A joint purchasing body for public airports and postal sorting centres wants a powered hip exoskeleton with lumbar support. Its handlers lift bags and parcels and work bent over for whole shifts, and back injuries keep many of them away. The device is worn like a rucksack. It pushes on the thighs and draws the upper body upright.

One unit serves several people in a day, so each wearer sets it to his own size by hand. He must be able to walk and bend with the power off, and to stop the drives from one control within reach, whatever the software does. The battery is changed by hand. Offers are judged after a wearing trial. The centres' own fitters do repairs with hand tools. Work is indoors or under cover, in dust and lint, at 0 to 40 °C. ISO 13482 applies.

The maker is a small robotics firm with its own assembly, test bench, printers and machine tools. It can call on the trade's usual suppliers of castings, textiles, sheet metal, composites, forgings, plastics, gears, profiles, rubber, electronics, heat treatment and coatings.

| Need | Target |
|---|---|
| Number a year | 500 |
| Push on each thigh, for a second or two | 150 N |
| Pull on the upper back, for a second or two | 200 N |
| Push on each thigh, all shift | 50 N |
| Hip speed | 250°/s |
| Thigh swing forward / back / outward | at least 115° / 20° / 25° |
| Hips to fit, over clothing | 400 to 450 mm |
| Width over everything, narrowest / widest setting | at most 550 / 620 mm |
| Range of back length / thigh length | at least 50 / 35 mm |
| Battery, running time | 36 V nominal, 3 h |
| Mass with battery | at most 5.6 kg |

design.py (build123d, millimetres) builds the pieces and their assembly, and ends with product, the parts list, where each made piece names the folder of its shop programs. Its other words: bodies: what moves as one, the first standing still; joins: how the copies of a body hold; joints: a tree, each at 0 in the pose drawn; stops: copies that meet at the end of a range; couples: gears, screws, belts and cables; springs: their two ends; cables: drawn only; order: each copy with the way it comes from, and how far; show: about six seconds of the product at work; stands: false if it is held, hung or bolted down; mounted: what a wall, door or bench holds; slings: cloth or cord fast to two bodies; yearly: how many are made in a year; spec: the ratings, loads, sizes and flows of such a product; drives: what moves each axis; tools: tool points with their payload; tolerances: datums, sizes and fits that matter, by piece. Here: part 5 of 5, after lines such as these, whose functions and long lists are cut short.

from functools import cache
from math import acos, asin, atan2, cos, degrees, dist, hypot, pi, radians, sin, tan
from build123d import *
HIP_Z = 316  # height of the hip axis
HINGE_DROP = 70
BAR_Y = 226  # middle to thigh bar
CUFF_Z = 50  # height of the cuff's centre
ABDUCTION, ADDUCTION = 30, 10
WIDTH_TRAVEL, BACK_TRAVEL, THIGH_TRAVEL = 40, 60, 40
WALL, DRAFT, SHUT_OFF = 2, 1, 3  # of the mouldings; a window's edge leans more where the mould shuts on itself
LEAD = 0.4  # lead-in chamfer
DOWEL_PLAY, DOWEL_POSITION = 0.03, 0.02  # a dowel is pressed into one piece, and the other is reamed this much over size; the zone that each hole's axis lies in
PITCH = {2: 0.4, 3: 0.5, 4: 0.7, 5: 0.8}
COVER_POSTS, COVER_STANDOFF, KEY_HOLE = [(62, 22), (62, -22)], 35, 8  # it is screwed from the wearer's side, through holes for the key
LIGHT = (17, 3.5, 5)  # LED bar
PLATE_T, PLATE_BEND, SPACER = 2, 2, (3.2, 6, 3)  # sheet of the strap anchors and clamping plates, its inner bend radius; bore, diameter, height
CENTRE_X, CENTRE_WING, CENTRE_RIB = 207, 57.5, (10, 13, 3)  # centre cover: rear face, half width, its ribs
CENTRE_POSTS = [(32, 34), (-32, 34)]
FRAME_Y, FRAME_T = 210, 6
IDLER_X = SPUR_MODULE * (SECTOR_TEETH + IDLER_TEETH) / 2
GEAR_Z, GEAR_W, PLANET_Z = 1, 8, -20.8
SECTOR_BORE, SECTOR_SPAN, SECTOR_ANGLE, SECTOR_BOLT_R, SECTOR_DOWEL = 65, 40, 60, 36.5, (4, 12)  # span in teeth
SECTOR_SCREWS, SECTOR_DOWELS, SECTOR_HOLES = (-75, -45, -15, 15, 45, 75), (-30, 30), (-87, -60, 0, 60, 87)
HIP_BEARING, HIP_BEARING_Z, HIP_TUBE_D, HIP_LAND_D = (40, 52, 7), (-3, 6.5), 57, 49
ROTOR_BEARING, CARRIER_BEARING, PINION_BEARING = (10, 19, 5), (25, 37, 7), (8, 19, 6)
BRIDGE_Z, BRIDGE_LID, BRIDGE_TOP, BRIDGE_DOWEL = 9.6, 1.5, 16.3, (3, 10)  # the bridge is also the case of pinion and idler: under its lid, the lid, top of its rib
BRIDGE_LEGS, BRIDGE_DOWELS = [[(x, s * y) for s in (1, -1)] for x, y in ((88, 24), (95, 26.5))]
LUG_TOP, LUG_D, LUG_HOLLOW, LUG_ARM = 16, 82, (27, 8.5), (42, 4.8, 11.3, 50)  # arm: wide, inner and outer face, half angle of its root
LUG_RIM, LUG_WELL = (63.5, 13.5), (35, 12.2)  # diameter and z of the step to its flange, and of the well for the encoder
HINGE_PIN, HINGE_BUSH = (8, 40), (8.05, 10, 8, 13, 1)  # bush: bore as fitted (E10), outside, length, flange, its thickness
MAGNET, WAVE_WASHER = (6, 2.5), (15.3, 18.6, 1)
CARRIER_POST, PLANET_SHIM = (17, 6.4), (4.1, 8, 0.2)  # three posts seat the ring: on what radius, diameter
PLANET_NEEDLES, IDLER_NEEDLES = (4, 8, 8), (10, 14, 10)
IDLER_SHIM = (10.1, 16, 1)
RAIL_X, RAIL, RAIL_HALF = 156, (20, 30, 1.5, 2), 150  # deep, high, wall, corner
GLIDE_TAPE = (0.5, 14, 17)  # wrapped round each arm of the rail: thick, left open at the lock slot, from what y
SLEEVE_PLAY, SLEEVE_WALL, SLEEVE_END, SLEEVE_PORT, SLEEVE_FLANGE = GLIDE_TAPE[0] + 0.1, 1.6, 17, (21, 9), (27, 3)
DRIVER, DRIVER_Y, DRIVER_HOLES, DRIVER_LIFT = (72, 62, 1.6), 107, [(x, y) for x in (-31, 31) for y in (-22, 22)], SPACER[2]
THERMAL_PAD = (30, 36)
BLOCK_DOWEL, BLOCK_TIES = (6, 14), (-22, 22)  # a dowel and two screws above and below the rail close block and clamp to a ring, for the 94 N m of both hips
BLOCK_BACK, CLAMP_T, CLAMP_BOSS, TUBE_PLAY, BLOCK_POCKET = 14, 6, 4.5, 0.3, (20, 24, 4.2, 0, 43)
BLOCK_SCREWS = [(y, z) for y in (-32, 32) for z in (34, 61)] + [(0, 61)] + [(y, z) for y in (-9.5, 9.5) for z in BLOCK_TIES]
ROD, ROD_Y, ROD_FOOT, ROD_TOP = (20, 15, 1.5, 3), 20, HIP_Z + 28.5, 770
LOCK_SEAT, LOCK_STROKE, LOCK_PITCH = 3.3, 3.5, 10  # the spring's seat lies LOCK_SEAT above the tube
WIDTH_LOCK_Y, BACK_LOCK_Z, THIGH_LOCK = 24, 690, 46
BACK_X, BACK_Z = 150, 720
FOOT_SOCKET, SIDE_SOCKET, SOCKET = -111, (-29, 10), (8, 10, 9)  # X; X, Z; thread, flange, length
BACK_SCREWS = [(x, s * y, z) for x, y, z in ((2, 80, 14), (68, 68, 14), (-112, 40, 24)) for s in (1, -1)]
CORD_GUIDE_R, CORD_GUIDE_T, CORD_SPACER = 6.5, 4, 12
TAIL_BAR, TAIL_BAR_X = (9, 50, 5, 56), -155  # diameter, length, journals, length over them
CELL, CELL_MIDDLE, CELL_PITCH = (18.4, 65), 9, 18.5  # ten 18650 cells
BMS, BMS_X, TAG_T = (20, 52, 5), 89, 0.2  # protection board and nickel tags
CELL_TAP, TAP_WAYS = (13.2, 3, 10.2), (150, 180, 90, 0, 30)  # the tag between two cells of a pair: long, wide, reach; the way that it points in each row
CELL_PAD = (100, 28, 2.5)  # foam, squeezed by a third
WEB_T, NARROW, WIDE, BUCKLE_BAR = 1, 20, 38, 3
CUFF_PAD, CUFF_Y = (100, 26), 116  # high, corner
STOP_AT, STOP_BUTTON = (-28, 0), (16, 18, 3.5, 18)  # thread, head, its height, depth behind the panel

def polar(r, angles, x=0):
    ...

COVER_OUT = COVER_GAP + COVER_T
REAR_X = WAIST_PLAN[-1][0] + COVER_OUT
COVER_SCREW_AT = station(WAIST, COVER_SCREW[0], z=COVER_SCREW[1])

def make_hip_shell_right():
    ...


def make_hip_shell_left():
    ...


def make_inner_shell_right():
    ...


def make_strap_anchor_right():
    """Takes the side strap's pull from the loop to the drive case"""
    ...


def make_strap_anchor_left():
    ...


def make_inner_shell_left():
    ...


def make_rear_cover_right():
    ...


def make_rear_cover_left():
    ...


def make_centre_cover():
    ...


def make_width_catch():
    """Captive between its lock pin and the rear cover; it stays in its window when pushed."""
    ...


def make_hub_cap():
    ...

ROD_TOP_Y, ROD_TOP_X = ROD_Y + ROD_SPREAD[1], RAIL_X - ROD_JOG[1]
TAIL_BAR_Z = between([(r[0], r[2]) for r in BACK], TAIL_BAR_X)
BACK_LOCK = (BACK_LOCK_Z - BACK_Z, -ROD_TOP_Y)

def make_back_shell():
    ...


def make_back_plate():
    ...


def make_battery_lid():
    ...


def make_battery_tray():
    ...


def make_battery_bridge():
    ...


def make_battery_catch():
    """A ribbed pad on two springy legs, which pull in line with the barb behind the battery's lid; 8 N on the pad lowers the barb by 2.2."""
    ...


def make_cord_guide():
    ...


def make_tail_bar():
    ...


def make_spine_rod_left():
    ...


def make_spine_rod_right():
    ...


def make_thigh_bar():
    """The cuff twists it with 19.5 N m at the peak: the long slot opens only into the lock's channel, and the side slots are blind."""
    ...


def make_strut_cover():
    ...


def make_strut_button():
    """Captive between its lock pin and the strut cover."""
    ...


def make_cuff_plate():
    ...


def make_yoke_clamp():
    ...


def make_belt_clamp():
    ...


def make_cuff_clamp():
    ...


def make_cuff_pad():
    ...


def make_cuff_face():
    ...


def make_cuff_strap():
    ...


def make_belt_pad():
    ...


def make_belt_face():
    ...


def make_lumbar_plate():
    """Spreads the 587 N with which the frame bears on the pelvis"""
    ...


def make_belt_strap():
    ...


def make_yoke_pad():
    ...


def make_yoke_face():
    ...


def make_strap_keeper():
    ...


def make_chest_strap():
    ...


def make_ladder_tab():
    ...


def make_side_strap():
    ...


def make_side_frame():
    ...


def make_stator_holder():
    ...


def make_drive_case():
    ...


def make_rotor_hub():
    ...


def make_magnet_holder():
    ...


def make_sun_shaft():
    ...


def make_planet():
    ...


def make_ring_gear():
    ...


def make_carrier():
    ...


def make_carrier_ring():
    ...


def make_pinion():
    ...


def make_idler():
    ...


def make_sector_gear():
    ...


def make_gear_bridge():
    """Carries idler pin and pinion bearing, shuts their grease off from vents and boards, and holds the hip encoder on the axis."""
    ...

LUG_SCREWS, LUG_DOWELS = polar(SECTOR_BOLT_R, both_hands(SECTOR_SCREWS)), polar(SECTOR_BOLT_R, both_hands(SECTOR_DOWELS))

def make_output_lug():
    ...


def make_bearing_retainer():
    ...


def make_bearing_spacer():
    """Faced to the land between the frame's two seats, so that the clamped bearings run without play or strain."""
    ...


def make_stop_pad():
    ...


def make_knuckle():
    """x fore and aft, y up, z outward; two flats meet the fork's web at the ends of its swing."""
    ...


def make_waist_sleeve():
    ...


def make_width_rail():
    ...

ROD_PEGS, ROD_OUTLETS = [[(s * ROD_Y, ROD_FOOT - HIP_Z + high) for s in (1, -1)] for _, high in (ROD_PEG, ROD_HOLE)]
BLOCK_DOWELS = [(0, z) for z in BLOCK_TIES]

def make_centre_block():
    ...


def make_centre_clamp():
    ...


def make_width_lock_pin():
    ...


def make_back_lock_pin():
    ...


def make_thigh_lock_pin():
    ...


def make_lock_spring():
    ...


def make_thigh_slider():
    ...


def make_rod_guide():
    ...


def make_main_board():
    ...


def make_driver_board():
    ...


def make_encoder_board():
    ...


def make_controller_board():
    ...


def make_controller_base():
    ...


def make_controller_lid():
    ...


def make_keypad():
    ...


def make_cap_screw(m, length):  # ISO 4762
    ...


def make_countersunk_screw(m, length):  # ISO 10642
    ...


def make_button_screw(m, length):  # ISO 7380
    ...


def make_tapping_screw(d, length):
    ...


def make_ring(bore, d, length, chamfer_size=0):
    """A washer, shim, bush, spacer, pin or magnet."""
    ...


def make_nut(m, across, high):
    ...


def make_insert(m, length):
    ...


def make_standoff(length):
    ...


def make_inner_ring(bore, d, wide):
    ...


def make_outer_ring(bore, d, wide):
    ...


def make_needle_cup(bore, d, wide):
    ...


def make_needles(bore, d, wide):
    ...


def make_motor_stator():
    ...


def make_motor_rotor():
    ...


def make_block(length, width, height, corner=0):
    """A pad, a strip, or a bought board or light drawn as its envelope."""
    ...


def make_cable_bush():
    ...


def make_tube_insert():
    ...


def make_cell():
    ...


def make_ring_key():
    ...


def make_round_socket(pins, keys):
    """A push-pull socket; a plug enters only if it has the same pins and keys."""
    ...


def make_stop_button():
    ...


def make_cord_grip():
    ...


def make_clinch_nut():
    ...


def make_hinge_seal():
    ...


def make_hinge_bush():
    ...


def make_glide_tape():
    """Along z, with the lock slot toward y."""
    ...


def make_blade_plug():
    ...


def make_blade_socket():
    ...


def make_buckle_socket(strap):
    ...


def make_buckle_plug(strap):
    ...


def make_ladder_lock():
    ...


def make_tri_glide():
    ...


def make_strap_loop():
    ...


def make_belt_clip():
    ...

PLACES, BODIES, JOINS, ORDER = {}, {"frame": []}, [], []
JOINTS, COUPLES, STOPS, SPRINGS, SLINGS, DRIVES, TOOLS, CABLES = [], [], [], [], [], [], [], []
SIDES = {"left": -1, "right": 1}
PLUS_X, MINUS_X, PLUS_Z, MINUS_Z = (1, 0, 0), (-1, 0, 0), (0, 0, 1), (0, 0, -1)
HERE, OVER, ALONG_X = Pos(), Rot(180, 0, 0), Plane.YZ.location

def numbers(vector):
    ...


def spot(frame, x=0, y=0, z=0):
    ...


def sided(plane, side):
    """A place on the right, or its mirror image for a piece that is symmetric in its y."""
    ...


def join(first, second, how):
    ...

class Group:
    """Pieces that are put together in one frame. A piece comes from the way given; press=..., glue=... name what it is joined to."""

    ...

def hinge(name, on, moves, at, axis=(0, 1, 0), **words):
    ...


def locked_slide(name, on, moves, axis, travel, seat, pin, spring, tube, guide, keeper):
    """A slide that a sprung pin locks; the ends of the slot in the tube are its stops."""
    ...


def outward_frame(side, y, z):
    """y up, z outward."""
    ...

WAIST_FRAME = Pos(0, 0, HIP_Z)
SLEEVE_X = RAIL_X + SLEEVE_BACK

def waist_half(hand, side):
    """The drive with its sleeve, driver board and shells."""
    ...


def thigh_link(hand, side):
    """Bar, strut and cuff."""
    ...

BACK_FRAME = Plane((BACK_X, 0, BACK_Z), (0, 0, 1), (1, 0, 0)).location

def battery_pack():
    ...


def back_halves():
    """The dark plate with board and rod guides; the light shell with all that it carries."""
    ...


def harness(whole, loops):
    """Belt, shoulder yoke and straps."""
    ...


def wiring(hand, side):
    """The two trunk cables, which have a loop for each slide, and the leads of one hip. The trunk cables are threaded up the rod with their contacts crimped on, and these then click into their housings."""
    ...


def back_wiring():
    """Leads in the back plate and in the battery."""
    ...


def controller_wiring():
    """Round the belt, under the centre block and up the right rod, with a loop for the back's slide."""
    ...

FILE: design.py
def set_out():
    whole, across = Group("whole", WAIST_FRAME, "frame"), ALONG_X * Pos(0, 0, RAIL_X)
    whole.put("Centre block", across)
    rail = whole.put("Width rail", across, MINUS_X)
    for side in SIDES.values():
        whole.put("Glide tape", across * Pos(side * (GLIDE_TAPE[2] + RAIL_HALF) / 2, 0, 0) * ALONG_X, "wound", glue=rail)
    rods = [whole.put(f"Spine rod {hand}", Pos(RAIL_X, side * ROD_Y, ROD_FOOT - HIP_Z), MINUS_X) for hand, side in SIDES.items()]
    for rod, side, outlet in zip(rods, SIDES.values(), ROD_OUTLETS[::-1]):
        whole.put("Tube insert", Pos(ROD_TOP_X, side * ROD_TOP_Y, ROD_TOP - HIP_Z), press=rod)  # it holds by ribs, which are not drawn
        whole.at("Cable bush", [outlet], RAIL_X + ROD[0] / 2, 1, Plane.YZ, press=rod)  # it snaps behind the wall by barbs, which are not drawn
    front = RAIL_X - RAIL[0] / 2 - CLAMP_T
    clamp = whole.put("Centre clamp", ALONG_X * Pos(0, 0, front), MINUS_X)
    whole.at("Rod pin", ROD_PEGS, front + 8, -1, Plane.YZ, press=clamp)
    whole.at("Block dowel", BLOCK_DOWELS, front + BLOCK_DOWEL[1], -1, Plane.YZ, press=clamp)
    whole.at("Countersunk screw M4x12", BLOCK_SCREWS, front, -1, Plane.YZ)
    whole.at("Standoff M3x35", CENTRE_POSTS, RAIL_X + BLOCK_BACK, 1, Plane.YZ)

    halves, locks = {}, {}
    for hand, side in SIDES.items():
        halves[hand] = waist_half(hand, side)
        whole.take(halves[hand][0], (0, side, 0), 110)
        seat = across * Pos(side * WIDTH_LOCK_Y, 0, RAIL[0] / 2 + LOCK_SEAT)
        locks[hand] = seat, whole.put("Lock spring", seat, PLUS_X, 60, f"{hand} waist"), whole.put("Width lock pin", seat, PLUS_X, 60, f"{hand} width lock")
    whole.put("Centre cover", ALONG_X, PLUS_X, 60)
    whole.at("Countersunk screw M3x8", CENTRE_POSTS, CENTRE_X, 1, Plane.YZ)
    for hand, side in SIDES.items():
        (seat, spring, pin), waist = locks[hand], f"{hand} waist"
        catch = whole.put("Width catch", ALONG_X * Pos(side * WIDTH_LOCK_Y, 0, REAR_X) * Rot(0, 0, 90 - side * 90), PLUS_X, body=f"{hand} width lock")
        covering, spots = Group(f"{hand} rear cover", WAIST_FRAME, waist), [(side * y, z) for y, z in COVER_POSTS]
        cover = covering.put(f"Rear cover {hand}")
        covering.at("Insert M3x6", spots, SLEEVE_X + COVER_STANDOFF, -1, Plane.YZ, press=cover)
        covering.at("Standoff M3x35", spots, SLEEVE_X + COVER_STANDOFF, -1, Plane.YZ)
        whole.take(covering, PLUS_X, 110)
        whole.at("Button screw M3x8", spots, SLEEVE_X - SLEEVE_FLANGE[1], -1, Plane.YZ, body=waist)
        whole.at("Button screw M3x6", [(0, 0)], COVER_OUT - 1, 1, Plane(sided(COVER_SCREW_AT, side)), body=waist)
        locked_slide(f"{hand} width", "frame", waist, (0, side, 0), WIDTH_TRAVEL, WAIST_FRAME * seat, pin, spring, rail, halves[hand][1], [catch, cover])

    whole.frame, whole.body = BACK_FRAME, "back"
    plate, outer, guide, shell, catch = back_halves()
    whole.take(plate, PLUS_X, 230)
    seat = Pos(*BACK_LOCK, ROD_TOP_X - BACK_X + ROD[0] / 2 + LOCK_SEAT)
    spring, pin = whole.put("Lock spring", seat), whole.put("Back lock pin", seat, body="back length lock")
    whole.put("Tail bar", Pos(TAIL_BAR_X, 0, TAIL_BAR_Z) * Rot(90, 0, 0) * Rot(0, 0, 90))
    whole.take(outer, PLUS_Z, 80)
    whole.each("Tapping screw 2.9x9.5", [Pos(x, y, z - WALL) * OVER for x, y, z in BACK_SCREWS], MINUS_Z, 60)
    locked_slide("back length", "frame", "back", PLUS_Z, BACK_TRAVEL, BACK_FRAME * seat, pin, spring, rods[1], guide, [pin, shell])
    pack, lid = battery_pack()
    whole.take(pack, PLUS_X, 220)
    join(catch, lid, "snap")

    for hand, side in SIDES.items():
        link, knuckle, seal = thigh_link(hand, side)
        whole.frame, whole.body = outward_frame(side, BAR_Y, HIP_Z - HINGE_DROP), link.name
        whole.take(link, (0, -1, 0), 40)
        whole.put("Hinge pin", ALONG_X * Pos(0, 0, LUG_ARM[0] / 2 - HINGE_PIN[1]), PLUS_X, 50, press=knuckle)  # pressed until flush with the ear
        hinge(f"{hand} abduction", f"{hand} lug", link.name, spot(whole.frame), (side, 0, 0), range=[-ADDUCTION, ABDUCTION], holds_by=[seal, halves[hand][4]])  # it follows the leg; the drag of its seals only keeps it from flapping
        STOPS.extend({"joint": f"{hand} abduction", "at": end, "between": [knuckle, halves[hand][2]]} for end in (-ADDUCTION, ABDUCTION))

    whole.frame, whole.body = HERE, "frame"
    harness(whole, [halves[hand][3] for hand in SIDES])
    ORDER.extend(whole.steps)
    for hand, side in SIDES.items():
        wiring(hand, side)
    back_wiring()
    controller_wiring()


set_out()


# ---- Pieces

LIGHT_GREY, OLIVE_GREY, DARK, BLACK = "#a8a5a0 plastic", "#4b4b48 plastic", "#3a3a3a plastic", "#1f1f1f plastic"
BLACK_METAL, FOAM, CLOTH = "black anodised", "#333333 fabric", "#1f1e1c fabric"
MOTOR_NAME = "frameless outer-rotor motor 87 x 16, 36 slots, 42 poles, 36 V, 0.9 N m at 5 A, 2.3 N m at 13 A, with thermistor"


def bought(name, material, finish, grams, **words):
    return {"bought": name, "material": material, "finish": finish, "grams": grams, **words}


def thread(d, z0, z1, male=False, pitch=None):
    return {"male": male, "d": d, "pitch": pitch or PITCH[d], "from": [0, 0, z0], "to": [0, 0, z1]}


def screw(name):
    return {"bought": name, "finish": "blackened steel"}


def dowel(d, length):
    return bought(f"hardened dowel pin {d} m6 x {length}, steel, ISO 8734", "hardened steel, 60 HRC", "ground steel", round(0.00785 * pi * d * d / 4 * length, 1))


def placed(spots, z):
    """Pin holes that are reamed in one set-up."""
    return [{"at": numbers((x, y, z)), "size": "H7", "position": DOWEL_POSITION} for x, y in spots]


def standoff(length):
    threads = [thread(3, -0.75, -6, True), thread(3, length, length - 7)]
    return bought(f"aluminium hexagon pillar M3 x {length}, with stud", "aluminium", "plain aluminium", round(0.072 * length, 1), threads=threads)


MADE = {
    "Centre block": ("aluminium 7075-T6", BLACK_METAL),
    "Centre clamp": ("aluminium 7075-T6", BLACK_METAL),
    "Width rail": ("aluminium 6061-T6", BLACK_METAL),
    "Spine rod left": ("aluminium 6061-T6", BLACK_METAL),
    "Spine rod right": ("aluminium 6061-T6", BLACK_METAL),
    "Centre cover": ("PA6", DARK),
    "Side frame": ("aluminium 7075-T6", BLACK_METAL),
    "Stator holder": ("aluminium 7075-T6", "aluminium"),
    "Ring gear": ("alloy steel 42CrMo4", "steel"),
    "Carrier": ("alloy steel 42CrMo4", "steel"),
    "Planet": ("case-hardening steel 16MnCr5", "steel"),
    "Carrier ring": ("alloy steel 42CrMo4", "steel"),
    "Sun shaft": ("case-hardening steel 16MnCr5", "steel"),
    "Rotor hub": ("aluminium 7075-T6", "aluminium"),
    "Drive case": ("aluminium 7075-T6", BLACK_METAL),
    "Output lug": ("aluminium 7075-T6", BLACK_METAL),
    "Sector gear": ("alloy steel 42CrMo4", "steel"),
    "Bearing retainer": ("aluminium 7075-T6", "aluminium"),
    "Stop pad": ("rubber NBR", "black rubber"),
    "Pinion": ("case-hardening steel 16MnCr5", "steel"),
    "Idler": ("case-hardening steel 16MnCr5", "steel"),
    "Gear bridge": ("aluminium 7075-T6", "aluminium"),
    "Waist sleeve": ("aluminium 6063-T6", BLACK_METAL),
    "Encoder board": ("FR4", "green"),
    "Driver board": ("FR4", "green"),
    "Hip shell left": ("PA6", LIGHT_GREY),
    "Hip shell right": ("PA6", LIGHT_GREY),
    "Hub cap": ("PA6", DARK),
    "Inner shell left": ("PA6", DARK),
    "Inner shell right": ("PA6", DARK),
    "Rear cover left": ("PA6", OLIVE_GREY),
    "Rear cover right": ("PA6", OLIVE_GREY),
    "Width catch": ("PA6", OLIVE_GREY),
    "Width lock pin": ("stainless steel 303", "stainless steel"),
    "Back lock pin": ("stainless steel 303", "stainless steel"),
    "Thigh lock pin": ("stainless steel 303", "stainless steel"),
    "Lock spring": ("stainless steel 304", "stainless steel"),
    "Back plate": ("PA6-GF30", DARK),
    "Rod guide": ("PA6-GF30", BLACK),
    "Main board": ("FR4", "green"),
    "Back shell": ("PA6", LIGHT_GREY),
    "Battery catch": ("acetal (POM)", BLACK),
    "Battery bridge": ("PA6", DARK),
    "Cord guide": ("aluminium 6061-T6", BLACK_METAL),
    "Tail bar": ("aluminium 6061-T6", BLACK_METAL),
    "Battery tray": ("PC-ABS V0", DARK),
    "Battery lid": ("PC-ABS V0", DARK),
    "Knuckle": ("aluminium 7075-T6", BLACK_METAL),
    "Thigh bar": ("aluminium 6061-T6", BLACK_METAL),
    "Thigh slider": ("PA6-GF30", BLACK),
    "Strut button": ("PA6", LIGHT_GREY),
    "Strut cover": ("PA6", LIGHT_GREY),
    "Cuff plate": ("PA6-GF30", BLACK),
    "Cuff pad": ("foam", FOAM),
    "Belt pad": ("foam", FOAM),
    "Yoke pad": ("foam", CLOTH),
    "Cuff face": ("fabric", FOAM),
    "Belt face": ("fabric", FOAM),
    "Yoke face": ("fabric", CLOTH),
    "Cuff strap": ("fabric", CLOTH),
    "Belt strap": ("fabric", CLOTH),
    "Chest strap": ("fabric", CLOTH),
    "Side strap": ("fabric", CLOTH),
    "Ladder tab": ("fabric", CLOTH),
    "Strap keeper": ("fabric", CLOTH),
    "Controller base": ("PC-ABS", DARK),
    "Controller lid": ("PC-ABS", DARK),
    "Keypad": ("silicone", "grey rubber"),
    "Controller board": ("FR4", "green"),
    "Lumbar plate": ("aluminium 7075-T6", BLACK_METAL),
    "Magnet holder": ("aluminium 6061-T6", "aluminium"),
    "Bearing spacer": ("aluminium 7075-T6", "aluminium"),
    "Strap anchor left": ("aluminium 5052-H32", "aluminium"),
    "Strap anchor right": ("aluminium 5052-H32", "aluminium"),
    "Yoke clamp": ("aluminium 5052-H32", BLACK_METAL),
    "Belt clamp": ("aluminium 5052-H32", BLACK_METAL),
    "Cuff clamp": ("aluminium 5052-H32", BLACK_METAL),
}
BOUGHT = {
    "Motor stator": bought(MOTOR_NAME, "electrical steel and copper", "copper", 135),
    "Motor rotor": bought(MOTOR_NAME, "steel and neodymium", "steel", 66),
    "Hip bearing inner ring": bought("thin section bearing 40 x 52 x 7, radial, 3.4 kN", "bearing steel 100Cr6", "bright steel", 13.3),
    "Hip bearing outer ring": bought("thin section bearing 40 x 52 x 7, radial, 3.4 kN", "bearing steel 100Cr6", "bright steel", 18.6),
    "Carrier bearing inner ring": {"bought": "BEARING 6805"},
    "Carrier bearing outer ring": {"bought": "BEARING 6805"},
    "Rotor bearing inner ring": {"bought": "BEARING 6800"},
    "Rotor bearing outer ring": {"bought": "BEARING 6800"},
    "Pinion bearing inner ring": {"bought": "BEARING 698"},
    "Pinion bearing outer ring": {"bought": "BEARING 698"},
    "Planet bearing cup": bought("caged needle bearing 4 x 8 x 8 with cup", "case-hardened sheet steel", "bright steel", 0.88),
    "Planet bearing needles": bought("caged needle bearing 4 x 8 x 8 with cup", "bearing steel 100Cr6", "bright steel", 0.72),
    "Idler bearing cup": bought("caged needle bearing 10 x 14 x 10 with cup, static 5.3 kN", "case-hardened sheet steel", "bright steel", 2.3),
    "Idler bearing needles": bought("caged needle bearing 10 x 14 x 10 with cup, static 5.3 kN", "bearing steel 100Cr6", "bright steel", 1.8),
    "Rod pin": dowel(3, 8),
    "Bridge dowel": dowel(3, 10),
    "Planet pin": dowel(4, 14),
    "Sector dowel": dowel(*SECTOR_DOWEL),
    "Stop pin": dowel(6, 16),
    "Idler pin": dowel(10, 22),
    "Block dowel": dowel(*BLOCK_DOWEL),
    "Hinge pin": dowel(8, 40),
    "Hinge seal": {"bought": "ORING 8x1.5"},
    "Hinge bush": bought("flanged polymer plain bush 8 x 10 x 8, flange 13 x 1, bore E10", "PA6-GF30", "grey plastic", 0.4),
    "Planet shim": bought("shim ring 4 x 8 x 0.2, hardened steel, DIN 988", "spring steel", "steel", 0.06),
    "Glide tape": bought("self-adhesive UHMW-PE glide tape 0.5, with treated back and acrylic adhesive, cut to 133 x 84", "HDPE", BLACK, 5.3, flexible=True),
    "Idler shim": bought("shim ring 10 x 16 x 1, steel, DIN 988", "steel strip, cold rolled", "steel", 0.95),
    "Wave washer": bought("wave spring washer for bearing 626, 18.6 x 15.3 x 0.25, 25 N", "spring steel", "bright steel", 0.17, flexible=True),
    "Encoder magnet": bought("disc magnet 6 x 2.5, neodymium N35SH, magnetised across its diameter", "magnet NdFeB", "nickel", 0.53),
    "Thermal pad": bought("self-adhesive acrylic thermal gap pad, cut to 36 x 30 x 3", "rubber", "blue rubber", 10),
    "Board spacer": bought("aluminium round spacer M3 x 3, plain, outside 6", "aluminium", "plain aluminium", 0.16),
    "Guide spacer": bought("aluminium round spacer M3 x 12, threaded, outside 6", "aluminium", BLACK_METAL, 0.73, threads=[thread(3, 0, CORD_SPACER)]),
    "Standoff M3x12": standoff(12),
    "Standoff M3x35": standoff(35),
    "Tube insert": bought("ribbed tube insert 20 x 15, wall 1.5, with 9 mm cable hole", "HDPE", BLACK, 1.1),
    "Cable bush": bought("cable bush for a 9 mm hole, bore 7.6", "PA6", BLACK, 0.1),
    "Cell": bought("lithium-ion cell 18650, 3.6 V, 3 Ah, 20 A, sleeved, with insulating ring", "nickel-plated steel", "#2d6a4f plastic", 45),
    "Cell pad": bought("self-adhesive flame-retardant foam pad 100 x 28 x 2.5", "foam", FOAM, 1),
    "Nickel tag": bought("nickel-plated cell tag 24.5 x 6 x 0.2", "nickel-plated steel", "nickel", 0.26, flexible=True),
    "Cell tap": bought("nickel-plated cell tag 13.2 x 3 x 0.2", "nickel-plated steel", "nickel", 0.06, flexible=True),
    "Protection board": bought("lithium protection board 10S 36 V 20 A with nine cell taps, balancer, thermistor and key input", "circuit board", "green plastic", 12),
    "Blade socket": bought("battery blade connector, 5 way 20 A, socket", "PA6 and brass", BLACK, 4),
    "Blade plug": bought("battery blade connector, 5 way 20 A, plug with ears", "PA6 and brass", BLACK, 5),
    "Ring key": bought("membrane key 24 mm with tail, 24 V 20 mA", "PET", OLIVE_GREY, 0.5),
    "Light": bought("LED light bar 17 x 3.5, green, 2.1 V 20 mA", "epoxy", "#39e05a plastic", 0.5),
    "Charging socket": bought("round push-pull panel socket, M8 body, 2 pins, one key, 60 V 5 A", "brass", "nickel", 3, threads=[thread(SOCKET[0], 0, -SOCKET[2], True, 0.75)]),
    "Expansion socket": bought("round push-pull panel socket, M8 body, 4 pins, two keys at 60 degrees, 30 V 2 A", "brass", "nickel", 3, threads=[thread(SOCKET[0], 0, -SOCKET[2], True, 0.75)]),
    "Stop button": bought("latching stop push switch 16 mm, red, 1 NC contact, 24 V 1 A", "PC", "#c0281e plastic", 7, threads=[thread(STOP_BUTTON[0], 0, 6 - STOP_BUTTON[3], True, 1)]),
    "Button nut": bought("panel nut M16 x 1, 19 across flats", "PA6", BLACK, 0.4, threads=[thread(STOP_BUTTON[0], 0, 3, False, 1)]),
    "Cord grip": bought("strain relief grommet for a 2.8 mm cable, 5 mm notch", "PVC", "black rubber", 0.3),
    "Socket nut": bought("panel nut M8 x 0.75, 10 across flats", "brass", "nickel", 0.6, threads=[thread(SOCKET[0], 0, 2, False, 0.75)]),
    "Wide buckle socket": bought("quick-release webbing buckle, 38 mm", "acetal (POM)", BLACK, 9),
    "Wide buckle plug": bought("quick-release webbing buckle, 38 mm", "acetal (POM)", BLACK, 7),
    "Narrow buckle socket": bought("quick-release webbing buckle, 20 mm", "acetal (POM)", BLACK, 3),
    "Narrow buckle plug": bought("quick-release webbing buckle, 20 mm", "acetal (POM)", BLACK, 2.5),
    "Ladder lock": bought("ladder lock for 20 mm webbing", "acetal (POM)", BLACK, 2),
    "Tri-glide": bought("tri-glide for 38 mm webbing", "acetal (POM)", BLACK, 3.5),
    "Strap loop": bought("footman loop for 20 mm webbing", "PA6-GF30", BLACK, 2),
    "Belt clip": bought("spring steel belt clip 55 x 16, screw-on", "spring steel", "blackened steel", 8, flexible=True),
    "Cap screw M2x3": screw("ISO4762 M2x3"),
    "Cap screw M2x5": screw("ISO4762 M2x5"),
    "Cap screw M5x20": screw("ISO4762 M5x20"),
    "Countersunk screw M3x8": screw("ISO10642 M3x8"),

    "Countersunk screw M3x10": screw("ISO10642 M3x10"),
    "Countersunk screw M3x12": screw("ISO10642 M3x12"),
    "Countersunk screw M4x12": screw("ISO10642 M4x12"),
    "Countersunk screw M4x16": screw("ISO10642 M4x16"),
    "Button screw M3x6": screw("ISO7380 M3x6"),
    "Button screw M3x8": screw("ISO7380 M3x8"),
    "Button screw M3x10": screw("ISO7380 M3x10"),
    "Button screw M4x8": screw("ISO7380 M4x8"),
    "Button screw M4x12": screw("ISO7380 M4x12"),
    "Tapping screw 2.2x4.5": screw("TAPPING 2.2x4.5"),
    "Tapping screw 2.9x6.5": screw("TAPPING 2.9x6.5"),
    "Tapping screw 2.9x9.5": screw("TAPPING 2.9x9.5"),
    "Tapping screw 2.9x13": screw("TAPPING 2.9x13"),
    "Tapping screw 2.9x25": screw("TAPPING 2.9x25"),
    "Clinch nut M3": {"bought": "CLINCH M3"},
    "Insert M3x4": {"bought": "INSERT M3x4"},
    "Insert M3x6": {"bought": "INSERT M3x6"},
}


def copies(piece, name):
    return [place * piece for place in PLACES[name]]


if __name__ == "__main__":
    assembly = Compound(children=[
        *copies(make_centre_block(), "Centre block"),  # Centre block
        *copies(make_centre_clamp(), "Centre clamp"),  # Centre clamp
        *copies(make_width_rail(), "Width rail"),  # Width rail
        *copies(make_spine_rod_left(), "Spine rod left"),  # Spine rod left
        *copies(make_spine_rod_right(), "Spine rod right"),  # Spine rod right
        *copies(make_centre_cover(), "Centre cover"),  # Centre cover
        *copies(make_side_frame(), "Side frame"),  # Side frame
        *copies(make_stator_holder(), "Stator holder"),  # Stator holder
        *copies(make_ring_gear(), "Ring gear"),  # Ring gear
        *copies(make_carrier(), "Carrier"),  # Carrier
        *copies(make_planet(), "Planet"),  # Planet
        *copies(make_carrier_ring(), "Carrier ring"),  # Carrier ring
        *copies(make_sun_shaft(), "Sun shaft"),  # Sun shaft
        *copies(make_rotor_hub(), "Rotor hub"),  # Rotor hub
        *copies(make_drive_case(), "Drive case"),  # Drive case
        *copies(make_output_lug(), "Output lug"),  # Output lug
        *copies(make_sector_gear(), "Sector gear"),  # Sector gear
        *copies(make_bearing_retainer(), "Bearing retainer"),  # Bearing retainer
        *copies(make_stop_pad(), "Stop pad"),  # Stop pad
        *copies(make_pinion(), "Pinion"),  # Pinion
        *copies(make_idler(), "Idler"),  # Idler
        *copies(make_gear_bridge(), "Gear bridge"),  # Gear bridge
        *copies(make_waist_sleeve(), "Waist sleeve"),  # Waist sleeve
        *copies(make_encoder_board(), "Encoder board"),  # Encoder board
        *copies(make_driver_board(), "Driver board"),  # Driver board
        *copies(make_hip_shell_left(), "Hip shell left"),  # Hip shell left
        *copies(make_hip_shell_right(), "Hip shell right"),  # Hip shell right
        *copies(make_hub_cap(), "Hub cap"),  # Hub cap
        *copies(make_inner_shell_left(), "Inner shell left"),  # Inner shell left
        *copies(make_inner_shell_right(), "Inner shell right"),  # Inner shell right
        *copies(make_rear_cover_left(), "Rear cover left"),  # Rear cover left
        *copies(make_rear_cover_right(), "Rear cover right"),  # Rear cover right
        *copies(make_width_catch(), "Width catch"),  # Width catch
        *copies(make_width_lock_pin(), "Width lock pin"),  # Width lock pin
        *copies(make_back_lock_pin(), "Back lock pin"),  # Back lock pin
        *copies(make_thigh_lock_pin(), "Thigh lock pin"),  # Thigh lock pin
        *copies(make_lock_spring(), "Lock spring"),  # Lock spring
        *copies(make_back_plate(), "Back plate"),  # Back plate
        *copies(make_rod_guide(), "Rod guide"),  # Rod guide
        *copies(make_main_board(), "Main board"),  # Main board
        *copies(make_back_shell(), "Back shell"),  # Back shell
        *copies(make_battery_catch(), "Battery catch"),  # Battery catch
        *copies(make_battery_bridge(), "Battery bridge"),  # Battery bridge
        *copies(make_cord_guide(), "Cord guide"),  # Cord guide
        *copies(make_tail_bar(), "Tail bar"),  # Tail bar
        *copies(make_battery_tray(), "Battery tray"),  # Battery tray
        *copies(make_battery_lid(), "Battery lid"),  # Battery lid
        *copies(make_knuckle(), "Knuckle"),  # Knuckle
        *copies(make_thigh_bar(), "Thigh bar"),  # Thigh bar
        *copies(make_thigh_slider(), "Thigh slider"),  # Thigh slider
        *copies(make_strut_button(), "Strut button"),  # Strut button
        *copies(make_strut_cover(), "Strut cover"),  # Strut cover
        *copies(make_cuff_plate(), "Cuff plate"),  # Cuff plate
        *copies(make_cuff_pad(), "Cuff pad"),  # Cuff pad
        *copies(make_belt_pad(), "Belt pad"),  # Belt pad
        *copies(make_yoke_pad(), "Yoke pad"),  # Yoke pad
        *copies(make_cuff_face(), "Cuff face"),  # Cuff face
        *copies(make_belt_face(), "Belt face"),  # Belt face
        *copies(make_yoke_face(), "Yoke face"),  # Yoke face
        *copies(make_cuff_strap(), "Cuff strap"),  # Cuff strap
        *copies(make_belt_strap(), "Belt strap"),  # Belt strap
        *copies(make_chest_strap(), "Chest strap"),  # Chest strap
        *copies(make_side_strap(), "Side strap"),  # Side strap
        *copies(make_ladder_tab(), "Ladder tab"),  # Ladder tab
        *copies(make_strap_keeper(), "Strap keeper"),  # Strap keeper
        *copies(make_controller_base(), "Controller base"),  # Controller base
        *copies(make_controller_lid(), "Controller lid"),  # Controller lid
        *copies(make_keypad(), "Keypad"),  # Keypad
        *copies(make_controller_board(), "Controller board"),  # Controller board
        *copies(make_lumbar_plate(), "Lumbar plate"),  # Lumbar plate
        *copies(make_magnet_holder(), "Magnet holder"),  # Magnet holder
        *copies(make_bearing_spacer(), "Bearing spacer"),  # Bearing spacer
        *copies(make_strap_anchor_left(), "Strap anchor left"),  # Strap anchor left
        *copies(make_strap_anchor_right(), "Strap anchor right"),  # Strap anchor right
        *copies(make_yoke_clamp(), "Yoke clamp"),  # Yoke clamp
        *copies(make_belt_clamp(), "Belt clamp"),  # Belt clamp
        *copies(make_cuff_clamp(), "Cuff clamp"),  # Cuff clamp
        *copies(make_motor_stator(), "Motor stator"),  # Motor stator
        *copies(make_motor_rotor(), "Motor rotor"),  # Motor rotor
        *copies(make_inner_ring(*HIP_BEARING), "Hip bearing inner ring"),  # Hip bearing inner ring
        *copies(make_outer_ring(*HIP_BEARING), "Hip bearing outer ring"),  # Hip bearing outer ring
        *copies(make_inner_ring(*CARRIER_BEARING), "Carrier bearing inner ring"),  # Carrier bearing inner ring
        *copies(make_outer_ring(*CARRIER_BEARING), "Carrier bearing outer ring"),  # Carrier bearing outer ring
        *copies(make_inner_ring(*ROTOR_BEARING), "Rotor bearing inner ring"),  # Rotor bearing inner ring
        *copies(make_outer_ring(*ROTOR_BEARING), "Rotor bearing outer ring"),  # Rotor bearing outer ring
        *copies(make_inner_ring(*PINION_BEARING), "Pinion bearing inner ring"),  # Pinion bearing inner ring
        *copies(make_outer_ring(*PINION_BEARING), "Pinion bearing outer ring"),  # Pinion bearing outer ring
        *copies(make_needle_cup(*PLANET_NEEDLES), "Planet bearing cup"),  # Planet bearing cup
        *copies(make_needles(*PLANET_NEEDLES), "Planet bearing needles"),  # Planet bearing needles
        *copies(make_needle_cup(*IDLER_NEEDLES), "Idler bearing cup"),  # Idler bearing cup
        *copies(make_needles(*IDLER_NEEDLES), "Idler bearing needles"),  # Idler bearing needles
        *copies(make_ring(0, 3, 8, LEAD), "Rod pin"),  # Rod pin
        *copies(make_ring(0, 3, 10, LEAD), "Bridge dowel"),  # Bridge dowel
        *copies(make_ring(0, 4, 14, LEAD), "Planet pin"),  # Planet pin
        *copies(make_ring(0, *SECTOR_DOWEL, LEAD), "Sector dowel"),  # Sector dowel
        *copies(make_ring(0, 6, 16, LEAD), "Stop pin"),  # Stop pin
        *copies(make_ring(0, 10, 22, LEAD), "Idler pin"),  # Idler pin
        *copies(make_ring(0, *BLOCK_DOWEL, LEAD), "Block dowel"),  # Block dowel
        *copies(make_ring(0, 8, 40, LEAD), "Hinge pin"),  # Hinge pin
        *copies(make_hinge_bush(), "Hinge bush"),  # Hinge bush
        *copies(make_hinge_seal(), "Hinge seal"),  # Hinge seal
        *copies(make_ring(*PLANET_SHIM), "Planet shim"),  # Planet shim
        *copies(make_glide_tape(), "Glide tape"),  # Glide tape
        *copies(make_ring(*IDLER_SHIM), "Idler shim"),  # Idler shim
        *copies(make_ring(*WAVE_WASHER), "Wave washer"),  # Wave washer
        *copies(make_ring(0, *MAGNET, 0.15), "Encoder magnet"),  # Encoder magnet
        *copies(make_block(*THERMAL_PAD, DRIVER_LIFT), "Thermal pad"),  # Thermal pad
        *copies(make_ring(*SPACER), "Board spacer"),  # Board spacer
        *copies(make_ring(3, 6, CORD_SPACER), "Guide spacer"),  # Guide spacer
        *copies(make_standoff(12), "Standoff M3x12"),  # Standoff M3x12
        *copies(make_standoff(35), "Standoff M3x35"),  # Standoff M3x35
        *copies(make_tube_insert(), "Tube insert"),  # Tube insert
        *copies(make_cable_bush(), "Cable bush"),  # Cable bush
        *copies(make_cell(), "Cell"),  # Cell
        *copies(make_block(*CELL_PAD), "Cell pad"),  # Cell pad
        *copies(make_block(CELL_PITCH + 6, 6, TAG_T), "Nickel tag"),  # Nickel tag
        *copies(make_block(*CELL_TAP[:2], TAG_T), "Cell tap"),  # Cell tap
        *copies(make_block(*BMS), "Protection board"),  # Protection board
        *copies(make_blade_socket(), "Blade socket"),  # Blade socket
        *copies(make_blade_plug(), "Blade plug"),  # Blade plug
        *copies(make_ring_key(), "Ring key"),  # Ring key
        *copies(make_block(*LIGHT), "Light"),  # Light
        *copies(make_round_socket(2, [90]), "Charging socket"),  # Charging socket
        *copies(make_round_socket(4, [60, 120]), "Expansion socket"),  # Expansion socket
        *copies(make_stop_button(), "Stop button"),  # Stop button
        *copies(make_nut(STOP_BUTTON[0], 19, 3), "Button nut"),  # Button nut
        *copies(make_cord_grip(), "Cord grip"),  # Cord grip
        *copies(make_nut(SOCKET[0], 10, 2), "Socket nut"),  # Socket nut
        *copies(make_buckle_socket(WIDE), "Wide buckle socket"),  # Wide buckle socket
        *copies(make_buckle_plug(WIDE), "Wide buckle plug"),  # Wide buckle plug
        *copies(make_buckle_socket(NARROW), "Narrow buckle socket"),  # Narrow buckle socket
        *copies(make_buckle_plug(NARROW), "Narrow buckle plug"),  # Narrow buckle plug
        *copies(make_ladder_lock(), "Ladder lock"),  # Ladder lock
        *copies(make_tri_glide(), "Tri-glide"),  # Tri-glide
        *copies(make_strap_loop(), "Strap loop"),  # Strap loop
        *copies(make_belt_clip(), "Belt clip"),  # Belt clip
        *copies(make_cap_screw(2, 3), "Cap screw M2x3"),  # Cap screw M2x3
        *copies(make_cap_screw(2, 5), "Cap screw M2x5"),  # Cap screw M2x5
        *copies(make_cap_screw(5, 20), "Cap screw M5x20"),  # Cap screw M5x20
        *copies(make_countersunk_screw(3, 8), "Countersunk screw M3x8"),  # Countersunk screw M3x8
        *copies(make_countersunk_screw(3, 10), "Countersunk screw M3x10"),  # Countersunk screw M3x10
        *copies(make_countersunk_screw(3, 12), "Countersunk screw M3x12"),  # Countersunk screw M3x12
        *copies(make_countersunk_screw(4, 12), "Countersunk screw M4x12"),  # Countersunk screw M4x12
        *copies(make_countersunk_screw(4, 16), "Countersunk screw M4x16"),  # Countersunk screw M4x16
        *copies(make_button_screw(3, 6), "Button screw M3x6"),  # Button screw M3x6
        *copies(make_button_screw(3, 8), "Button screw M3x8"),  # Button screw M3x8
        *copies(make_button_screw(3, 10), "Button screw M3x10"),  # Button screw M3x10
        *copies(make_button_screw(4, 8), "Button screw M4x8"),  # Button screw M4x8
        *copies(make_button_screw(4, 12), "Button screw M4x12"),  # Button screw M4x12
        *copies(make_tapping_screw(2.2, 4.5), "Tapping screw 2.2x4.5"),  # Tapping screw 2.2x4.5
        *copies(make_tapping_screw(2.9, 6.5), "Tapping screw 2.9x6.5"),  # Tapping screw 2.9x6.5
        *copies(make_tapping_screw(2.9, 9.5), "Tapping screw 2.9x9.5"),  # Tapping screw 2.9x9.5
        *copies(make_tapping_screw(2.9, 13), "Tapping screw 2.9x13"),  # Tapping screw 2.9x13
        *copies(make_tapping_screw(2.9, 25), "Tapping screw 2.9x25"),  # Tapping screw 2.9x25
        *copies(make_clinch_nut(), "Clinch nut M3"),  # Clinch nut M3
        *copies(make_insert(3, 4), "Insert M3x4"),  # Insert M3x4
        *copies(make_insert(3, 6), "Insert M3x6"),  # Insert M3x6
    ])

product = {
    "name": "Powered hip exoskeleton",
    "yearly": 500,
    "pieces": {**{name: {"folder": name.lower().replace(" ", "_"), "material": material, "finish": finish} for name, (material, finish) in MADE.items()}, **BOUGHT},
    "tolerances": {name: {"general": "ISO 2768-mK", "features": features} for name, features in (
        ("Side frame", placed(BRIDGE_DOWELS + [(IDLER_X, 0)], -FRAME_T / 2)), ("Gear bridge", placed(BRIDGE_DOWELS, BRIDGE_Z / 2) + placed([(IDLER_X, 0)], BRIDGE_TOP - 2)),
        ("Output lug", placed(LUG_DOWELS, LUG_RIM[1] - 2)), ("Sector gear", placed(polar(SECTOR_BOLT_R, SECTOR_DOWELS), GEAR_W / 2)),
        ("Centre block", placed(BLOCK_DOWELS, 0)), ("Centre clamp", placed(BLOCK_DOWELS, CLAMP_T / 2)))},
    "bodies": BODIES,
    "joins": JOINS,  # screws into metal get medium thread locker, and all teeth grease
    "joints": JOINTS,
    "stops": STOPS,
    "couples": COUPLES,
    "springs": SPRINGS,
    "slings": SLINGS,
    "drives": DRIVES,
    "tools": TOOLS,
    # Rails, all
    #   36 V, 15.5 A with both hips at their peak and 300 degrees a second, before the windings' losses: ten cells, protection board (the ring key switches it), blade connector, 20 A fuse and clamp diode on the main board, two supply cables.
    #   3.3 V, 0.1 A: a step-down converter on the main board, and one on each driver. 12 V, 0.05 A for the gates: a second converter on each driver.
    #   The pack's protection board reads and balances each cell, by nine white sense leads and the two main leads.
    # Each hip
    #   motor, 13 A at the peak: the driver's three half bridges, by an orange, a blue and a yellow lead; its thermistor by a white and a black one; it has no brake.
    #   motor encoder and hip encoder: the driver's serial port, each by a grey data lead and a black supply pair. Light: the driver, by a green and a black lead.
    #   CAN and enable line: the bus cable from the main board.
    # Back: the inertial unit lies on the main board; three lights, the expansion socket (fused and clamped) and the pack's data have their leads to it.
    #   The charging socket, which is keyed differently, feeds the 36 V through a 5 A fuse and a diode.
    # Hand controller: a six-core cable from the main board, for its three keys, their return, and the enable line out and back.
    # Stop: the enable line runs through the closed contact of the latching stop button. The button, a broken cable or a plugged-in charger takes both gate supplies off, whatever the processor does;
    #   a watchdog resets a hung processor, which also drops the line. The ring key cuts the 36 V. The drives give no assistance behind the upright, where the fork nears the shell.
    "cables": CABLES,
    "order": ORDER,
    "show": [
        {"move": {"left hip": 35, "right hip": -20}, "seconds": 0.8},
        {"move": {"left hip": -20, "right hip": 35}, "seconds": 0.8},
        {"move": {"left hip": 0, "right hip": 0}, "seconds": 0.6},
        {"move": {"left hip": 80, "right hip": 80, "left abduction": 20, "right abduction": 20}, "seconds": 1.8},
        {"light": True, "seconds": 0.4},
        {"move": {"left hip": 0, "right hip": 0, "left abduction": 0, "right abduction": 0}, "seconds": 1.6},
    ],
    "stands": False,
    "mounted": ["Belt pad-1"],  # worn: the wearer carries it by belt and yoke, and his thighs hold the cuffs
    "spec": {"size": [None, 500, 872], "grams": 5600, "volts": 36, "run_hours": 3,
             "loads": [{"on": "Cuff plate-1", "newtons": 150, "way": [-1, 0, 0], "at": [0, -CUFF_Y, CUFF_Z]}, {"on": "Back plate-1", "newtons": 200, "way": [-1, 0, 0]}]},  # the brief's targets; at the shortest settings the drives' peak gives 177 and 233 N
}
